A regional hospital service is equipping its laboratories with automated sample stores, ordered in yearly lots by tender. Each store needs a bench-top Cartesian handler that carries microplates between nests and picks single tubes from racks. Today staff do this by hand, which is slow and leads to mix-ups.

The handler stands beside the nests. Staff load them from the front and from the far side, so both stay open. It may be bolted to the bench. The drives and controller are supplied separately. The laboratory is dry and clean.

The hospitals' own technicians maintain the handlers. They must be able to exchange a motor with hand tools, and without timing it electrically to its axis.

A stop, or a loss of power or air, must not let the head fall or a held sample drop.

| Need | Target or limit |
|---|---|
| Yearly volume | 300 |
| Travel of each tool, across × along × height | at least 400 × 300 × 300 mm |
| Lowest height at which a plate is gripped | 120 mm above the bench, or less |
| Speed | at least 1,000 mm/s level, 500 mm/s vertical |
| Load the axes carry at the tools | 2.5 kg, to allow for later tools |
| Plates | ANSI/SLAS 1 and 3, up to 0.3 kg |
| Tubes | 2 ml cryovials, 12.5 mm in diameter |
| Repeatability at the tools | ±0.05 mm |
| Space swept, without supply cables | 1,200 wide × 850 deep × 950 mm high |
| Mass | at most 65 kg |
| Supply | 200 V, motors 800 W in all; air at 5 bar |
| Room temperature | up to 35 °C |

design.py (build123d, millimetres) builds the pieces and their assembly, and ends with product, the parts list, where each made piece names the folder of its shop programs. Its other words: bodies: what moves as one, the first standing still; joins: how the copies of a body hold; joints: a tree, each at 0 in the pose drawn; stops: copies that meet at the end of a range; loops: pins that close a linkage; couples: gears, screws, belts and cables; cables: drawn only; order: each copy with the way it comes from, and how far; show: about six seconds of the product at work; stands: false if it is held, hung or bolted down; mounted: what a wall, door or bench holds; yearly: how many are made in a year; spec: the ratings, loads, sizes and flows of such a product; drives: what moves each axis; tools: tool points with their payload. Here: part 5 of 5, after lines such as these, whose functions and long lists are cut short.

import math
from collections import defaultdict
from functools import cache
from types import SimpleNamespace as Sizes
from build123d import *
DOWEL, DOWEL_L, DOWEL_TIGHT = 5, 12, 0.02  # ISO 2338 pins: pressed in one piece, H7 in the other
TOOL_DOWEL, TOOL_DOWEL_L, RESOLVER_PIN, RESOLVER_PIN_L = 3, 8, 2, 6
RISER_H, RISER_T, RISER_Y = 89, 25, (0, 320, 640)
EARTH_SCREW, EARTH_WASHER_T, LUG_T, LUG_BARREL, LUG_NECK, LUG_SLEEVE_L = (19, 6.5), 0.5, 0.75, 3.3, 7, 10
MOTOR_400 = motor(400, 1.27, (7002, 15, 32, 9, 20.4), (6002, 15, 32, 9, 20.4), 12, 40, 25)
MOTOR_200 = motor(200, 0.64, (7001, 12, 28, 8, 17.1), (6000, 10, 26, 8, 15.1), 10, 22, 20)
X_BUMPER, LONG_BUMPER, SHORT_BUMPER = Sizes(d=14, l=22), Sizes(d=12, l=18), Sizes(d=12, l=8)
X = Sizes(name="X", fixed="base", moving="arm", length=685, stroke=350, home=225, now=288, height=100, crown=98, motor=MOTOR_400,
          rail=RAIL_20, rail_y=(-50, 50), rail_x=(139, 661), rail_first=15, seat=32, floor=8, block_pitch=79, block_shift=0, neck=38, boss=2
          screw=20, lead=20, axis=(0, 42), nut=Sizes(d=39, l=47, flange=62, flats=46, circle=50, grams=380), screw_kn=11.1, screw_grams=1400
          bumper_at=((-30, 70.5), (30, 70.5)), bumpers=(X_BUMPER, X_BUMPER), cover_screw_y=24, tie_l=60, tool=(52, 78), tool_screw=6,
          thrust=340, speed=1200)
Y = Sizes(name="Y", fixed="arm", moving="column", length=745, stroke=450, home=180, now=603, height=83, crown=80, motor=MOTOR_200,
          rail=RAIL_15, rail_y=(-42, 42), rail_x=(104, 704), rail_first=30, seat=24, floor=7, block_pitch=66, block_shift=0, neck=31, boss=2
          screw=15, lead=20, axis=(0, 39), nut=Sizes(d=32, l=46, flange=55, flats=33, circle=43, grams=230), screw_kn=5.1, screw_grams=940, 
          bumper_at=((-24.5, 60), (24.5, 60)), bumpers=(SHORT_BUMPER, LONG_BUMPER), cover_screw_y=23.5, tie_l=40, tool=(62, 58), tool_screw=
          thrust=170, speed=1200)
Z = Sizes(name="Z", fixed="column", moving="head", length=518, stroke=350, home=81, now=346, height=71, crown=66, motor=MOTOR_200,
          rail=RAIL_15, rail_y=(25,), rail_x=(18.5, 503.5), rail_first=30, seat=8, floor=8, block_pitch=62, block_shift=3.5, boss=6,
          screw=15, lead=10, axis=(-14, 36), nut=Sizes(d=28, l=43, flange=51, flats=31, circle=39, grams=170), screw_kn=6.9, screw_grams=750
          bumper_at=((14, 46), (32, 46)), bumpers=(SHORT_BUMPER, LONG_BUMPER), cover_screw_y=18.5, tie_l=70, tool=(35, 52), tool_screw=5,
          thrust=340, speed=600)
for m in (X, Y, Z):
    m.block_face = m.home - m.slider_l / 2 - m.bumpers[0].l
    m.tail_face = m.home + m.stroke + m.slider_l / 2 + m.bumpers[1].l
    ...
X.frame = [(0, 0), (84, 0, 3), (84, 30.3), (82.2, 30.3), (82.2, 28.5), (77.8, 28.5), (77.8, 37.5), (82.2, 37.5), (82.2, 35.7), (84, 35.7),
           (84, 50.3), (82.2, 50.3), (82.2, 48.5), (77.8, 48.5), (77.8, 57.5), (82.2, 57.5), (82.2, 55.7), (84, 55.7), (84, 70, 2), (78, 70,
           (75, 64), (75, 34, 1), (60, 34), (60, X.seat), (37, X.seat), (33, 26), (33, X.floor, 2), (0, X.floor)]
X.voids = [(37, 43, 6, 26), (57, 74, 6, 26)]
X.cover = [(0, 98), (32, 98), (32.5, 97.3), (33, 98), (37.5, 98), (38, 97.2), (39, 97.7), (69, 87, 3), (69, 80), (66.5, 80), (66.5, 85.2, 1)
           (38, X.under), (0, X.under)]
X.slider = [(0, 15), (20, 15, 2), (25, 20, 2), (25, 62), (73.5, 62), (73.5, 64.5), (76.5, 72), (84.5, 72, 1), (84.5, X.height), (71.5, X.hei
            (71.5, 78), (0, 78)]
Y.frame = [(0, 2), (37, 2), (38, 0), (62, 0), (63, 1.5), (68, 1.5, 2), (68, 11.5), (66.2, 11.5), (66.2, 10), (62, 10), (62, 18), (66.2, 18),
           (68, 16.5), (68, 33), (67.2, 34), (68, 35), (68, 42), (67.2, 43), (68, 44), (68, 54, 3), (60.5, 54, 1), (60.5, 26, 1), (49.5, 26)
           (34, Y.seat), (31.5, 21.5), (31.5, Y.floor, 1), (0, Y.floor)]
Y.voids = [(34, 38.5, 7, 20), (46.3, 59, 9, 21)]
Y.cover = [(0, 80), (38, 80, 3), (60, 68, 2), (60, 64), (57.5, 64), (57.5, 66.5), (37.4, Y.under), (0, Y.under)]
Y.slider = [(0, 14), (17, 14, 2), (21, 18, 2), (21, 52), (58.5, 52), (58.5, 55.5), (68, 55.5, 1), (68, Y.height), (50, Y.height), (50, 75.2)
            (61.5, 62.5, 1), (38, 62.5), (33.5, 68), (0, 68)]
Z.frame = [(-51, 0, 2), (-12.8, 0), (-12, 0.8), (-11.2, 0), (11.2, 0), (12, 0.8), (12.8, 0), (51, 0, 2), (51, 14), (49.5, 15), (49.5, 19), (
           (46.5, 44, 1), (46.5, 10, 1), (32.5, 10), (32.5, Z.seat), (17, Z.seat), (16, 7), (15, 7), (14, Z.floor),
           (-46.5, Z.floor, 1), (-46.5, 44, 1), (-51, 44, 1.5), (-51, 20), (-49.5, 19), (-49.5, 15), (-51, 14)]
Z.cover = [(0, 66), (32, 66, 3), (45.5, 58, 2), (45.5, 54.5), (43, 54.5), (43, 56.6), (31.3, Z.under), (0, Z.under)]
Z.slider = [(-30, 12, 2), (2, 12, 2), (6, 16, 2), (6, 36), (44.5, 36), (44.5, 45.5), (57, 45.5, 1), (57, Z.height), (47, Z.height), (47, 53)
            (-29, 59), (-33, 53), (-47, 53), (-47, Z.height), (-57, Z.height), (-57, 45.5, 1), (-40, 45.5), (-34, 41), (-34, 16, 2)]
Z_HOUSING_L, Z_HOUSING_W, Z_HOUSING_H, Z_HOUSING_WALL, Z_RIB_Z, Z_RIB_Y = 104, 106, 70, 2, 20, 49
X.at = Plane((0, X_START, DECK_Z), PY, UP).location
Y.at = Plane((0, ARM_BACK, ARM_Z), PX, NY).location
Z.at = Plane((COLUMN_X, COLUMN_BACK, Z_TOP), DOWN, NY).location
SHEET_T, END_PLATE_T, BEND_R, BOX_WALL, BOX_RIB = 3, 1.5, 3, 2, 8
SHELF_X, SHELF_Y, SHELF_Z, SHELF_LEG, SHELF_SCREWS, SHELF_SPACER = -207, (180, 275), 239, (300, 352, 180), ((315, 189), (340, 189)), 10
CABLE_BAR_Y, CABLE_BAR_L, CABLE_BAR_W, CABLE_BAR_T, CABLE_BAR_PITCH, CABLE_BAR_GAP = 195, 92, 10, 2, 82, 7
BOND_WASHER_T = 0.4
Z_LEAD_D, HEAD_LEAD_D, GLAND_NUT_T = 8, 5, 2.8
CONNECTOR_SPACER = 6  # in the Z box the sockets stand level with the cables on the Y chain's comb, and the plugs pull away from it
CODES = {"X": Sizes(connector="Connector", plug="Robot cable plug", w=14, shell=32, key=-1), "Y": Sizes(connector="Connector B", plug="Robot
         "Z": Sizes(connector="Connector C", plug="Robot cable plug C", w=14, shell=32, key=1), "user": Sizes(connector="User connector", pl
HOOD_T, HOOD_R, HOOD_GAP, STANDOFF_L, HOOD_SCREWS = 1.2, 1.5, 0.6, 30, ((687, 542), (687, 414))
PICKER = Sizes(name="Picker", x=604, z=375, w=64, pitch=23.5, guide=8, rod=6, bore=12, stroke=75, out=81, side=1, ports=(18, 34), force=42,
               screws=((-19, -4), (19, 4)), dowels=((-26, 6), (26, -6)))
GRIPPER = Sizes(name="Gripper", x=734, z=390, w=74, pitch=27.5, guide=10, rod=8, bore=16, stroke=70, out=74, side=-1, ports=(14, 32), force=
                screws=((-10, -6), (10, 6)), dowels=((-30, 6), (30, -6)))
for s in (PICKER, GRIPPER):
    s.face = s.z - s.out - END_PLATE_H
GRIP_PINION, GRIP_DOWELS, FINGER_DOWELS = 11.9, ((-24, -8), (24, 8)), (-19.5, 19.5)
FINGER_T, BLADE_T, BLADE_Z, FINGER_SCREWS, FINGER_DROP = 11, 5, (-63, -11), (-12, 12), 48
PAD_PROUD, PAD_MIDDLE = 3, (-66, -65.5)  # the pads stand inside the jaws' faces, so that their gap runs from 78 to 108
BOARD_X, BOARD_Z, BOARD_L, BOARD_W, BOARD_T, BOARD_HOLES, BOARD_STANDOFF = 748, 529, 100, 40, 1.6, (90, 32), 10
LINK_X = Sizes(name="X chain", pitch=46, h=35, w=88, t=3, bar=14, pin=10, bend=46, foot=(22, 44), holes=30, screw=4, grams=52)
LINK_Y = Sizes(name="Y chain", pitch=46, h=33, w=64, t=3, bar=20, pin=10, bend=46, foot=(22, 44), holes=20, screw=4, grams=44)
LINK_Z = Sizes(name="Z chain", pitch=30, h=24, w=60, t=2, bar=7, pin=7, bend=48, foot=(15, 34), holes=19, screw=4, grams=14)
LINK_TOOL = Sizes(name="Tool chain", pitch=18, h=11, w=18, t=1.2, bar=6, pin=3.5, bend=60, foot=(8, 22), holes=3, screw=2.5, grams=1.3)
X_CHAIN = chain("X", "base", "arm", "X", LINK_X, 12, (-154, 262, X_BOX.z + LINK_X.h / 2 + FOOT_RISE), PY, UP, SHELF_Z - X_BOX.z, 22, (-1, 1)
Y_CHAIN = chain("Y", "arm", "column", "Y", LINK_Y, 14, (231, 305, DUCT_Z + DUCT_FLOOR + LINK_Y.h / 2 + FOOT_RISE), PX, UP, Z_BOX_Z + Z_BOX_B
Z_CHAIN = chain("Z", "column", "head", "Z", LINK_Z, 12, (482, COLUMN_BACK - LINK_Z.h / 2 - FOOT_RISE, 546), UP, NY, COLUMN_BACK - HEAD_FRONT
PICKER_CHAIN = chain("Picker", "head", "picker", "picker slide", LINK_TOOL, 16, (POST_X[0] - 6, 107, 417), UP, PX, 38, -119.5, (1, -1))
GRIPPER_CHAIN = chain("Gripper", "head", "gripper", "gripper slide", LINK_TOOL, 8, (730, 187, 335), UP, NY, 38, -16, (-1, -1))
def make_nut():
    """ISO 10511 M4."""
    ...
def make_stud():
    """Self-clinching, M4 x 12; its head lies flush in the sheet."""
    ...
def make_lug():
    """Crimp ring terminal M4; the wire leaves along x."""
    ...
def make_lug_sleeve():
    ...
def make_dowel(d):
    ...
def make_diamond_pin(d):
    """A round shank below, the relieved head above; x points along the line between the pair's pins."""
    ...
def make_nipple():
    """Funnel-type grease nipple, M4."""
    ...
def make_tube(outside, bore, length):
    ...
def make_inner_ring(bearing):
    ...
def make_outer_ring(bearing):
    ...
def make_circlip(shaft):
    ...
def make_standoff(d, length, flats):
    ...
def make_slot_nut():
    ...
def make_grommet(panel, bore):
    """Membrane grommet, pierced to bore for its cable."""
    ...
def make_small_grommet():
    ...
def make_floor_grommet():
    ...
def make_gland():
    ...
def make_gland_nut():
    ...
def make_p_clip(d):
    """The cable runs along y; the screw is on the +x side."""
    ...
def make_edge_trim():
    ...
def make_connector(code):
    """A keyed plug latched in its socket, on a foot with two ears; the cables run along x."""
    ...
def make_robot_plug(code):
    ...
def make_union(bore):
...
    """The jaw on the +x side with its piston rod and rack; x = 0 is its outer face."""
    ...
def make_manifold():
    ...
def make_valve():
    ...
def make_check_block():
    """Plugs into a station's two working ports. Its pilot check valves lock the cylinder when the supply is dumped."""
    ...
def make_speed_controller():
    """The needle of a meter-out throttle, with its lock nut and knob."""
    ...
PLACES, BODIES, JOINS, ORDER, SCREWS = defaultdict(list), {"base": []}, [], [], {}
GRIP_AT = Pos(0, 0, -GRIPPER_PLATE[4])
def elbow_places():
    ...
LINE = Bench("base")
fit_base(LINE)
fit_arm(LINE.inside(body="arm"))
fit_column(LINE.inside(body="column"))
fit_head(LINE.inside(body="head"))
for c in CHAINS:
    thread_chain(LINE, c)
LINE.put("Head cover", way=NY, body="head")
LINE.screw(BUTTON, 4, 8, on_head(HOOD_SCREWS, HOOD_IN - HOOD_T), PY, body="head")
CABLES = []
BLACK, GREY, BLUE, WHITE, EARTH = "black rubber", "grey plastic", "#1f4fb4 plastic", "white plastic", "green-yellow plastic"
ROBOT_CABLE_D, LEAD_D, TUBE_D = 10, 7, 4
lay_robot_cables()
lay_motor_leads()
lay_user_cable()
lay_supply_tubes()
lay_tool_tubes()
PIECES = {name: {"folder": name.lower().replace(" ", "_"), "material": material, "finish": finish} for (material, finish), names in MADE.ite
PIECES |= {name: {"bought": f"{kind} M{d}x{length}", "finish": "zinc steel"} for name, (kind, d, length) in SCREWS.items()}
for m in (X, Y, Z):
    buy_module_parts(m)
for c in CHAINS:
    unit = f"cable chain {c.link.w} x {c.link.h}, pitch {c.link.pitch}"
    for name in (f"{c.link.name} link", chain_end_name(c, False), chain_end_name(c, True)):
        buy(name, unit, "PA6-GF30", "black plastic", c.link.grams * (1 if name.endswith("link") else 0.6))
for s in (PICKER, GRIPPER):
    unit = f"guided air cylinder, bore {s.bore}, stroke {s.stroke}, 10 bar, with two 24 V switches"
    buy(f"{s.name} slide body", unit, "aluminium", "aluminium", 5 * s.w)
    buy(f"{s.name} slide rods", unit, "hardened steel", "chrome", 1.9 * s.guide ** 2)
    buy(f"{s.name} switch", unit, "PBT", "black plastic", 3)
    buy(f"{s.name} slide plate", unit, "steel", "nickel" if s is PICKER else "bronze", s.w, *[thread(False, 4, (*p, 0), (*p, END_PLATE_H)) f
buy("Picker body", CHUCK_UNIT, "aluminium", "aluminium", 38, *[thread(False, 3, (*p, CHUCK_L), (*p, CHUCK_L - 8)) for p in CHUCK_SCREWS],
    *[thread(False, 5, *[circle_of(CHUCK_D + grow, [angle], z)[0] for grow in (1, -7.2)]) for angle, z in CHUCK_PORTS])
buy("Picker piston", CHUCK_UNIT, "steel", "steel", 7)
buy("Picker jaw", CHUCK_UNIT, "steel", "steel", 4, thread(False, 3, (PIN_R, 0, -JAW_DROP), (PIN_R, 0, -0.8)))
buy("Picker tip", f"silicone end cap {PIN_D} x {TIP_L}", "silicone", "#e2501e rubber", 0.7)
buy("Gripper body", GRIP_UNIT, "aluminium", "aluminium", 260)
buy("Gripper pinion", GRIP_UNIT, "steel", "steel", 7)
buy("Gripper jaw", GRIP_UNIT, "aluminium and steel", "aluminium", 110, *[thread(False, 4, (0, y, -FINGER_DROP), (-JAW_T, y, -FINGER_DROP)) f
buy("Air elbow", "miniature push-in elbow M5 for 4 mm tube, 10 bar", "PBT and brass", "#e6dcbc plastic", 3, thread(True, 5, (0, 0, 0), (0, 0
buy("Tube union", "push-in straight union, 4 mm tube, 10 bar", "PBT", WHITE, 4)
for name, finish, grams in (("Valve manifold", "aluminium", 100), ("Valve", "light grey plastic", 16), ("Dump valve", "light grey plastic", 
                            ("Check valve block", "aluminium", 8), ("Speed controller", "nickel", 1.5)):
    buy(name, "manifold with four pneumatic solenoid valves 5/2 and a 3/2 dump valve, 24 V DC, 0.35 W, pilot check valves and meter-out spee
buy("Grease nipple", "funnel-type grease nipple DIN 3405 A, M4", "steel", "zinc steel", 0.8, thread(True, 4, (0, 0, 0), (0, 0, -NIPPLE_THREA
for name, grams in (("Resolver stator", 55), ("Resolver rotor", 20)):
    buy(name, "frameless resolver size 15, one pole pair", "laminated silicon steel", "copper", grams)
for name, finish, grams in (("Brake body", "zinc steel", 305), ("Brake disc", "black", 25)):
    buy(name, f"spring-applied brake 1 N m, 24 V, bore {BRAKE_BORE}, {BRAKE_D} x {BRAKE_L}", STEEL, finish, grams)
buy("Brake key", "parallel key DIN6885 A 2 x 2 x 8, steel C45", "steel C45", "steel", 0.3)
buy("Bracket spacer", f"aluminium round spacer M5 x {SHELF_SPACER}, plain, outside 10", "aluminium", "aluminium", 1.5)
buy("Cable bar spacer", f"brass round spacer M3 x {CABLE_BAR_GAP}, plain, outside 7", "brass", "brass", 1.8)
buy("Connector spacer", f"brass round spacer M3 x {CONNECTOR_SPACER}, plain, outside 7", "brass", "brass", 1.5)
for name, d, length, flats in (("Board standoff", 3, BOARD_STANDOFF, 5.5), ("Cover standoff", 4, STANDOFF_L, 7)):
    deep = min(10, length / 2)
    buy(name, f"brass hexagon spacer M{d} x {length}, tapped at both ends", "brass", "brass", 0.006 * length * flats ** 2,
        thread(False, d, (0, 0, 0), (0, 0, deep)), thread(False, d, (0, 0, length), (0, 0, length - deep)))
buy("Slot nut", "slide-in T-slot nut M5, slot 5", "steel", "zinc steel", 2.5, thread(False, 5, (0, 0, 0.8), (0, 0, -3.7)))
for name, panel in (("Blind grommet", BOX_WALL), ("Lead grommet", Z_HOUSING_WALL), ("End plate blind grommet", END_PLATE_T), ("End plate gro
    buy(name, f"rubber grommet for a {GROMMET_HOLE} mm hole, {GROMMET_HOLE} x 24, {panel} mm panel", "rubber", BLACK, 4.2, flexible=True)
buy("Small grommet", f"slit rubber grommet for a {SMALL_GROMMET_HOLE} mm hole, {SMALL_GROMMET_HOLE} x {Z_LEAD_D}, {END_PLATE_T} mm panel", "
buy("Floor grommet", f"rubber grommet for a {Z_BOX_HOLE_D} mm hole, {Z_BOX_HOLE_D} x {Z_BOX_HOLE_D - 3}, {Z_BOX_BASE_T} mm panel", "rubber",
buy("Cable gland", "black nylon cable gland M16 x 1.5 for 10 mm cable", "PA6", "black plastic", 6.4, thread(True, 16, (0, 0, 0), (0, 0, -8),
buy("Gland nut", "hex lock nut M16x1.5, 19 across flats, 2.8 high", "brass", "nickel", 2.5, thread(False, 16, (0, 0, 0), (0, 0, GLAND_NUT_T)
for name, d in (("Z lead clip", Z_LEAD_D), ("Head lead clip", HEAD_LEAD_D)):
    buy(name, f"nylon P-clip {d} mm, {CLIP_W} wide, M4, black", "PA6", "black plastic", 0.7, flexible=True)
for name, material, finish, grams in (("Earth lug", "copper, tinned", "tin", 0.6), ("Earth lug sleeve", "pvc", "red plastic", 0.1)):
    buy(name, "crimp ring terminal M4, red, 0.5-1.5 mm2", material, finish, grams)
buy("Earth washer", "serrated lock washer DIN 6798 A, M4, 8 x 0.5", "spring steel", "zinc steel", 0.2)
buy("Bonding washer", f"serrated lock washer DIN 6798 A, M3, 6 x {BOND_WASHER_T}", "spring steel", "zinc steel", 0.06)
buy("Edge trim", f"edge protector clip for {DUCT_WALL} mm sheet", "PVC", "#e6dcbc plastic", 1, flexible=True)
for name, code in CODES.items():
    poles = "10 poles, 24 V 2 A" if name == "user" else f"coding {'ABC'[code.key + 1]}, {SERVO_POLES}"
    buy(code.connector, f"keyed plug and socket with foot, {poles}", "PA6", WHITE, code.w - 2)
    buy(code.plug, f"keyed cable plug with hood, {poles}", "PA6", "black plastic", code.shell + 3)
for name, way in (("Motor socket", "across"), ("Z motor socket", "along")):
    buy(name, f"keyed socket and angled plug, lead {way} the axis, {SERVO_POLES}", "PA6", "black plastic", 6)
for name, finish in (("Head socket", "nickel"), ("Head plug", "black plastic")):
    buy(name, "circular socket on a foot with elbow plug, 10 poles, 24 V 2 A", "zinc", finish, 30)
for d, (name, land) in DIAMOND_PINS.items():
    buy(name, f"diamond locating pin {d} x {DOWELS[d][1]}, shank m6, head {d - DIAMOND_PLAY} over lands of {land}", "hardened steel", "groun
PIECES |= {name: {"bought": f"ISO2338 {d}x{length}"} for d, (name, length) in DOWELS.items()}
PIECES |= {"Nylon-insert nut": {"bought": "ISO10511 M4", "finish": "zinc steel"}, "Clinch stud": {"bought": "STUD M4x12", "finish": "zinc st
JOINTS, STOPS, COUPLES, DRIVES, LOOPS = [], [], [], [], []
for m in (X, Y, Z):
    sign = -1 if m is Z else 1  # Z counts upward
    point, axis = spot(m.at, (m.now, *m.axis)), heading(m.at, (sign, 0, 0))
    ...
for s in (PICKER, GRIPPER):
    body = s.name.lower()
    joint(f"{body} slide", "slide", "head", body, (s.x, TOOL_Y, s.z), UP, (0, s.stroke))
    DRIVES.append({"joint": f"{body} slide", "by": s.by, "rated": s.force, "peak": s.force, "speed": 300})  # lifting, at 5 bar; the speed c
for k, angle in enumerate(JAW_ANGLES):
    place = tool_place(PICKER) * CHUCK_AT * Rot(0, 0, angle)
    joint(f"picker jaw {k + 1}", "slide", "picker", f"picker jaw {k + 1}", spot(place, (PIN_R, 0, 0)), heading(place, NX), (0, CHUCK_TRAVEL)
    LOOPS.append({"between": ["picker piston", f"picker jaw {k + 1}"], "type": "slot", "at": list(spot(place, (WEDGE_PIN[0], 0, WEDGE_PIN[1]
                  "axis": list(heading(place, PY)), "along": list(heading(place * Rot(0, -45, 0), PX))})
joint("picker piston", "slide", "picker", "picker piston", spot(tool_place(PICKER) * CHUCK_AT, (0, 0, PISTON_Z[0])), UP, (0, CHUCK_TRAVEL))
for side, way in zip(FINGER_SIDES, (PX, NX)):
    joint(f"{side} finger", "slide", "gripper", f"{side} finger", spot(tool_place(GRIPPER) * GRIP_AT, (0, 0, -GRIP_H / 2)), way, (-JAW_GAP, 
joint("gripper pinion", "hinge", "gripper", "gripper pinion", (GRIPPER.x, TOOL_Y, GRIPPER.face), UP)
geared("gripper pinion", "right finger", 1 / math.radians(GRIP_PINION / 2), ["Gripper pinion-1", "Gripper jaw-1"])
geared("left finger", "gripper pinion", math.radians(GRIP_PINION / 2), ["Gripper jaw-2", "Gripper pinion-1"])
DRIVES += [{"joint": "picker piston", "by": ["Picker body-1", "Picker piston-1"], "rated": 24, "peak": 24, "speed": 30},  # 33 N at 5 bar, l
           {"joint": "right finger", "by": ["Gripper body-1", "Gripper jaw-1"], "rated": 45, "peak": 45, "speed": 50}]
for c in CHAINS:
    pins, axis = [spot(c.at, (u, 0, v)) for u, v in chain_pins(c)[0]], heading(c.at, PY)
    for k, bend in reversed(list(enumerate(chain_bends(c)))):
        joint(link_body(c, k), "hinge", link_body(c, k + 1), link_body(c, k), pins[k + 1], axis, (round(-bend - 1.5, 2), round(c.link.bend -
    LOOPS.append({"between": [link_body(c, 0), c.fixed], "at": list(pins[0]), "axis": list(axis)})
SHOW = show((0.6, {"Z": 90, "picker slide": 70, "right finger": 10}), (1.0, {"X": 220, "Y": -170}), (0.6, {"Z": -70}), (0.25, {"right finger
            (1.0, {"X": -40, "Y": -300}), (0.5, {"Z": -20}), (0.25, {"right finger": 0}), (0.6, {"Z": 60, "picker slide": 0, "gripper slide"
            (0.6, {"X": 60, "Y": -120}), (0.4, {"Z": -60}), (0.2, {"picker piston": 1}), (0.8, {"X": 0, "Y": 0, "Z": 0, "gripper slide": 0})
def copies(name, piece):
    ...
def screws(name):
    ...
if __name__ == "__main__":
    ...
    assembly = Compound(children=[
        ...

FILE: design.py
        *copies("Y tip cap", make_y_tip_cap()),  # Y tip cap
        *copies("X chain bracket", make_x_chain_bracket()),  # X chain bracket
        *copies("Cable bar", make_cable_bar()),  # Cable bar
        *copies("Duct", make_duct()),  # Duct
        *copies("Y box cover", make_y_box_cover()),  # Y box cover
        *copies("Box end", make_box_end()),  # Box end
        *copies("Box chain end", make_box_chain_end()),  # Box chain end
        *copies("Z frame", make_z_frame()),  # Z frame
        *copies("Z slider", make_z_slider()),  # Z slider
        *copies("Z bearing block", make_z_bearing_block()),  # Z bearing block
        *copies("Z tail block", make_z_tail_block()),  # Z tail block
        *copies("Brake spacer", make_brake_spacer()),  # Brake spacer
        *copies("Brake plate", make_brake_plate()),  # Brake plate
        *copies("Z cover", make_z_cover()),  # Z cover
        *copies("Z motor housing", make_z_motor_housing()),  # Z motor housing
        *copies("Z top cap", make_z_top_cap()),  # Z top cap
        *copies("Z foot cap", make_z_foot_cap()),  # Z foot cap
        *copies("Z bracket", make_z_bracket()),  # Z bracket
        *copies("Z box bracket", make_z_box_bracket()),  # Z box bracket
        *copies("Z box base", make_z_box_base()),  # Z box base
        *copies("Z box cover", make_z_box_cover()),  # Z box cover
        *copies("Box blind end", make_box_blind_end()),  # Box blind end
        *copies("Head plate", make_head_plate()),  # Head plate
        *copies("Picker pin", make_picker_pin()),  # Picker pin
        *copies("Picker plate", make_picker_plate()),  # Picker plate
        *copies("Gripper plate", make_gripper_plate()),  # Gripper plate
        *copies("Right finger", make_right_finger()),  # Right finger
        *copies("Left finger", make_left_finger()),  # Left finger
        *copies("Chain post", make_chain_post()),  # Chain post
        *copies("Chain strap", make_chain_strap()),  # Chain strap
        *copies("Head board", make_head_board()),  # Head board
        *copies("Head cover", make_head_cover()),  # Head cover
        *copies("Dowel pin", make_dowel(DOWEL)),  # Dowel pin
        *copies("Tool dowel", make_dowel(TOOL_DOWEL)),  # Tool dowel
        *copies("Diamond pin", make_diamond_pin(DOWEL)),  # Diamond pin
        *copies("Tool diamond pin", make_diamond_pin(TOOL_DOWEL)),  # Tool diamond pin
        *copies("Resolver pin", make_dowel(RESOLVER_PIN)),  # Resolver pin
        *copies("Grease nipple", make_nipple()),  # Grease nipple
        *copies("X rail", make_rail(X)),  # X rail
        *copies("X guide block", make_guide_block(X.rail)),  # X guide block
        *copies("Bearing 7002 outer ring", make_outer_ring(MOTOR_400.bearing)),  # Bearing 7002 outer ring
        *copies("Bearing 7002 inner ring", make_inner_ring(MOTOR_400.bearing)),  # Bearing 7002 inner ring
        *copies("X ball screw", make_ball_screw(X)),  # X ball screw
        *copies("X ball nut", make_ball_nut(X)),  # X ball nut
        *copies("Lock nut M15", make_lock_nut(MOTOR_400)),  # Lock nut M15
        *copies("Bearing 6002 outer ring", make_outer_ring(MOTOR_400.tail)),  # Bearing 6002 outer ring
        *copies("Bearing 6002 inner ring", make_inner_ring(MOTOR_400.tail)),  # Bearing 6002 inner ring
        *copies("Circlip 15", make_circlip(15)),  # Circlip 15
        *copies("Bumper 22", make_bumper(X_BUMPER)),  # Bumper 22
        *copies("Bumper 18", make_bumper(LONG_BUMPER)),  # Bumper 18
        *copies("Magnet rotor 400", make_magnets(MOTOR_400)),  # Magnet rotor 400
        *copies("Resolver rotor", make_resolver_rotor()),  # Resolver rotor
        *copies("Stator stack 400", make_stator(MOTOR_400)),  # Stator stack 400
        *copies("Windings 400", make_windings(MOTOR_400)),  # Windings 400
        *copies("Resolver stator", make_resolver_stator()),  # Resolver stator
        *copies("Motor socket", make_motor_socket(X)),  # Motor socket
        *copies("Z motor socket", make_motor_socket(Z)),  # Z motor socket
        *copies("Bonding washer", make_tube(6, 3.2, BOND_WASHER_T)),  # Bonding washer
        *copies("Earth washer", make_tube(8, 4.3, EARTH_WASHER_T)),  # Earth washer
        *copies("Earth lug", make_lug()),  # Earth lug
        *copies("Earth lug sleeve", make_lug_sleeve()),  # Earth lug sleeve
        *copies("Slot nut", make_slot_nut()),  # Slot nut
        *copies("Connector", make_connector(CODES["X"])),  # Connector
        *copies("Connector B", make_connector(CODES["Y"])),  # Connector B
        *copies("Connector C", make_connector(CODES["Z"])),  # Connector C
        *copies("User connector", make_connector(CODES["user"])),  # User connector
        *copies("X chain fixed end", make_chain_end(X_CHAIN, moving=False)),  # X chain fixed end
        *copies("Nylon-insert nut", make_nut()),  # Nylon-insert nut
        *copies("Blind grommet", make_grommet(BOX_WALL, 0)),  # Blind grommet
        *copies("End plate blind grommet", make_grommet(END_PLATE_T, 0)),  # End plate blind grommet
        *copies("End plate grommet", make_grommet(END_PLATE_T, 9)),  # End plate grommet
        *copies("Cable gland", make_gland()),  # Cable gland
        *copies("Gland nut", make_gland_nut()),  # Gland nut
        *copies("Y rail", make_rail(Y)),  # Y rail
        *copies("Y guide block", make_guide_block(Y.rail)),  # Y guide block
        *copies("Bearing 7001 outer ring", make_outer_ring(MOTOR_200.bearing)),  # Bearing 7001 outer ring
        *copies("Bearing 7001 inner ring", make_inner_ring(MOTOR_200.bearing)),  # Bearing 7001 inner ring
        *copies("Y ball screw", make_ball_screw(Y)),  # Y ball screw
        *copies("Y ball nut", make_ball_nut(Y)),  # Y ball nut
        *copies("Lock nut M12", make_lock_nut(MOTOR_200)),  # Lock nut M12
        *copies("Bearing 6000 outer ring", make_outer_ring(MOTOR_200.tail)),  # Bearing 6000 outer ring
        *copies("Bearing 6000 inner ring", make_inner_ring(MOTOR_200.tail)),  # Bearing 6000 inner ring
        *copies("Circlip 10", make_circlip(10)),  # Circlip 10
        *copies("Bumper 8", make_bumper(SHORT_BUMPER)),  # Bumper 8
        *copies("Magnet rotor 200", make_magnets(MOTOR_200)),  # Magnet rotor 200
        *copies("Stator stack 200", make_stator(MOTOR_200)),  # Stator stack 200
        *copies("Windings 200", make_windings(MOTOR_200)),  # Windings 200
        *copies("Bracket spacer", make_tube(10, 5.3, SHELF_SPACER)),  # Bracket spacer

        *copies("Cable bar spacer", make_tube(7, 3.2, CABLE_BAR_GAP)),  # Cable bar spacer
        *copies("X chain moving end", make_chain_end(X_CHAIN, moving=True)),  # X chain moving end
        *copies("Clinch stud", make_stud()),  # Clinch stud
        *copies("Edge trim", make_edge_trim()),  # Edge trim
        *copies("Y chain fixed end", make_chain_end(Y_CHAIN, moving=False)),  # Y chain fixed end
        *copies("Small grommet", make_small_grommet()),  # Small grommet
        *copies("Z rail", make_rail(Z)),  # Z rail
        *copies("Z guide block", make_guide_block(Z.rail)),  # Z guide block
        *copies("Z ball screw", make_ball_screw(Z)),  # Z ball screw
        *copies("Z ball nut", make_ball_nut(Z)),  # Z ball nut
        *copies("Brake key", make_key()),  # Brake key
        *copies("Brake body", make_brake_body()),  # Brake body
        *copies("Brake disc", make_brake_disc()),  # Brake disc
        *copies("Lead grommet", make_grommet(Z_HOUSING_WALL, Z_LEAD_D)),  # Lead grommet
        *copies("Z lead clip", make_p_clip(Z_LEAD_D)),  # Z lead clip
        *copies("Floor grommet", make_floor_grommet()),  # Floor grommet
        *copies("Connector spacer", make_tube(7, 3.2, CONNECTOR_SPACER)),  # Connector spacer
        *copies("Y chain moving end", make_chain_end(Y_CHAIN, moving=True)),  # Y chain moving end
        *copies("Z chain fixed end", make_chain_end(Z_CHAIN, moving=False)),  # Z chain fixed end
        *copies("Picker slide body", make_slide_body(PICKER)),  # Picker slide body
        *copies("Picker slide rods", make_slide_rods(PICKER)),  # Picker slide rods
        *copies("Picker slide plate", make_slide_plate(PICKER)),  # Picker slide plate
        *copies("Picker switch", make_switch()),  # Picker switch
        *copies("Picker body", make_chuck_body()),  # Picker body
        *copies("Picker piston", make_chuck_piston()),  # Picker piston
        *copies("Picker jaw", make_chuck_jaw()),  # Picker jaw
        *copies("Picker tip", make_picker_tip()),  # Picker tip
        *copies("Air elbow", make_elbow()),  # Air elbow
        *copies("Picker chain moving end", make_chain_end(PICKER_CHAIN, moving=True)),  # Picker chain moving end
        *copies("Gripper slide body", make_slide_body(GRIPPER)),  # Gripper slide body
        *copies("Gripper slide rods", make_slide_rods(GRIPPER)),  # Gripper slide rods
        *copies("Gripper slide plate", make_slide_plate(GRIPPER)),  # Gripper slide plate
        *copies("Gripper switch", make_switch()),  # Gripper switch
        *copies("Gripper jaw", make_gripper_jaw()),  # Gripper jaw
        *copies("Gripper body", make_gripper_body()),  # Gripper body
        *copies("Gripper pinion", make_tube(GRIP_PINION, 0, 8)),  # Gripper pinion
        *copies("Gripper chain moving end", make_chain_end(GRIPPER_CHAIN, moving=True)),  # Gripper chain moving end
        *copies("Picker chain fixed end", make_chain_end(PICKER_CHAIN, moving=False)),  # Picker chain fixed end
        *copies("Gripper chain fixed end", make_chain_end(GRIPPER_CHAIN, moving=False)),  # Gripper chain fixed end
        *copies("Z chain moving end", make_chain_end(Z_CHAIN, moving=True)),  # Z chain moving end
        *copies("Head socket", make_head_socket()),  # Head socket
        *copies("Head plug", make_head_plug()),  # Head plug
        *copies("Valve manifold", make_manifold()),  # Valve manifold
        *copies("Valve", make_valve()),  # Valve
        *copies("Dump valve", make_valve()),  # Dump valve
        *copies("Check valve block", make_check_block()),  # Check valve block
        *copies("Speed controller", make_speed_controller()),  # Speed controller
        *copies("Board standoff", make_standoff(3, BOARD_STANDOFF, 5.5)),  # Board standoff
        *copies("Cover standoff", make_standoff(4, STANDOFF_L, 7)),  # Cover standoff
        *copies("Head lead clip", make_p_clip(HEAD_LEAD_D)),  # Head lead clip
        *copies("X chain link", make_link(LINK_X)),  # X chain link
        *copies("Y chain link", make_link(LINK_Y)),  # Y chain link
        *copies("Z chain link", make_link(LINK_Z)),  # Z chain link
        *copies("Tool chain link", make_link(LINK_TOOL)),  # Tool chain link
        *copies("Robot cable plug", make_robot_plug(CODES["X"])),  # Robot cable plug
        *copies("Robot cable plug B", make_robot_plug(CODES["Y"])),  # Robot cable plug B
        *copies("Robot cable plug C", make_robot_plug(CODES["Z"])),  # Robot cable plug C
        *copies("User cable plug", make_robot_plug(CODES["user"])),  # User cable plug
        *copies("Tube union", make_union(TUBE_D)),  # Tube union
        *screws("Countersunk screw M3x10"),  # Countersunk screw M3x10
        *screws("Countersunk screw M3x16"),  # Countersunk screw M3x16
        *screws("Countersunk screw M4x10"),  # Countersunk screw M4x10
        *screws("Set screw M4x5"),  # Set screw M4x5
        *screws("Cap screw M2.5x6"),  # Cap screw M2.5x6
        *screws("Cap screw M3x10"),  # Cap screw M3x10
        *screws("Cap screw M3x20"),  # Cap screw M3x20
        *screws("Cap screw M3x25"),  # Cap screw M3x25
        *screws("Cap screw M3x35"),  # Cap screw M3x35
        *screws("Cap screw M4x10"),  # Cap screw M4x10
        *screws("Cap screw M4x16"),  # Cap screw M4x16
        *screws("Cap screw M4x30"),  # Cap screw M4x30
        *screws("Cap screw M4x40"),  # Cap screw M4x40
        *screws("Cap screw M4x45"),  # Cap screw M4x45
        *screws("Cap screw M4x60"),  # Cap screw M4x60
        *screws("Cap screw M4x70"),  # Cap screw M4x70
        *screws("Cap screw M5x12"),  # Cap screw M5x12
        *screws("Cap screw M5x16"),  # Cap screw M5x16
        *screws("Cap screw M5x20"),  # Cap screw M5x20
        *screws("Cap screw M5x25"),  # Cap screw M5x25
        *screws("Cap screw M6x20"),  # Cap screw M6x20
        *screws("Cap screw M6x25"),  # Cap screw M6x25
        *screws("Cap screw M6x60"),  # Cap screw M6x60
        *screws("Cap screw M8x25"),  # Cap screw M8x25
        *screws("Cap screw M8x90"),  # Cap screw M8x90
        *screws("Button screw M3x5"),  # Button screw M3x5
        *screws("Button screw M3x6"),  # Button screw M3x6
        *screws("Button screw M3x8"),  # Button screw M3x8
        *screws("Button screw M3x10"),  # Button screw M3x10
        *screws("Button screw M3x12"),  # Button screw M3x12
        *screws("Button screw M3x16"),  # Button screw M3x16
        *screws("Button screw M4x6"),  # Button screw M4x6
        *screws("Button screw M4x8"),  # Button screw M4x8
        *screws("Button screw M4x10"),  # Button screw M4x10
        *screws("Button screw M4x12"),  # Button screw M4x12
        *screws("Button screw M4x16"),  # Button screw M4x16
        *screws("Button screw M5x8"),  # Button screw M5x8
    ])

# Supply. The controller stands in a cabinet of its own: 200 to 230 V single phase, 1.6 kVA. It holds the breaker and each output's overcurrent trip.
#   Its two-channel stop circuit and the door switch of the guard round the robot brake the axes, then cut the drives, short the windings,
#   drop the brake and cut the head rail, which dumps the air. The axes home by pressing on the buffers; soft limits keep them off these at work.
# Motor rail, 200 V three-phase from the controller's drives: X 2.6 A (7.8 A peak), Y and Z 1.6 A each (4.8 A peak); 0.75 mm2 cores, 9 A plugs,
#   coded A, B and C for X, Y and Z. The resolver's pairs and their screen pass each plug in a shielded insert of their own.
#   X motor and resolver: drive and resolver input 1, robot cable 4, X box, grey lead.
#   Y motor and resolver: drive and resolver input 2, robot cable 3, X chain, Y box, grey lead.
#   Z motor and resolver: drive and resolver input 3, robot cable 2, X and Y chains, Z box, black lead.
# Earth: a core in each motor's cable ends on a screw of its own in the resolver housing, and one more on the floor of each of the three boxes.
#   Serrated washers bond the boxes' covers and end plates.
# Brake rail, 24 V 0.5 A from the controller's brake output: Z brake, two cores in the Z motor's cables.
# Head rail, 24 V 0.2 A from the controller's I/O supply: robot cable 1 (ten cores, with plugs of its own kind), all three chains, head plug,
#   head board, whose fuse feeds the switches and the dump valve.
#   Outputs 1 to 4 switch the valves of picker slide, picker jaws, plate fingers and gripper slide; inputs 1 to 4 read the slides' end switches.
# Air, 5 bar: four blue tubes feed the manifold through its dump valve, two black ones take the exhaust away, white ones run to the cylinders.
#   Each of the eight working lines has a pilot check valve and a meter-out speed controller, set to the speeds under drives and locked.
#   The dump valve is open only while the head rail is live. At a stop, or if 24 V or air fail, the manifold is vented and the check valves shut:
#   the slides stay where they are, and the jaws keep their grip. Tubes are listed as cables, and bought units have only their ports
AIR_IN = [c for c in CABLES if c["finish"] == BLUE][1]["through"][0][1]  # through valve 2 to the picker
AIR_OUT = list(spot(tool_place(PICKER) * elbow_places()[0], (0, 0, -3)))
product = {
    "name": "Cartesian XYZ microplate handler",
    "yearly": 300,
    "pieces": PIECES,
    "bodies": BODIES,
    "joins": JOINS,
    "joints": JOINTS,
    "stops": STOPS,
    "loops": LOOPS,
    "couples": COUPLES,
    "drives": DRIVES,
    "tools": [{"on": "Gripper body-1", "at": list(spot(tool_place(GRIPPER) * GRIP_AT, (0, PAD_MIDDLE[0], PAD_MIDDLE[1] - FINGER_DROP))), "payload_kg": 2.5}],  # what the axes carry besides the head; the fingers themselves hold a plate of 0.3 kg
    "cables": CABLES,
    "order": ORDER + LINE.steps,
    "show": SHOW,
    "stands": False,  # the arm tips it over until its risers are bolted down
    "mounted": [f"Riser-{k + 1}" for k in range(len(RISER_Y))],
    "spec": {"volts": 200, "watts": 800, "grams": 55000, "flows": [{"of": "air", "bar": 5, "in": AIR_IN, "out": AIR_OUT, "bore": 2.5}]},
}
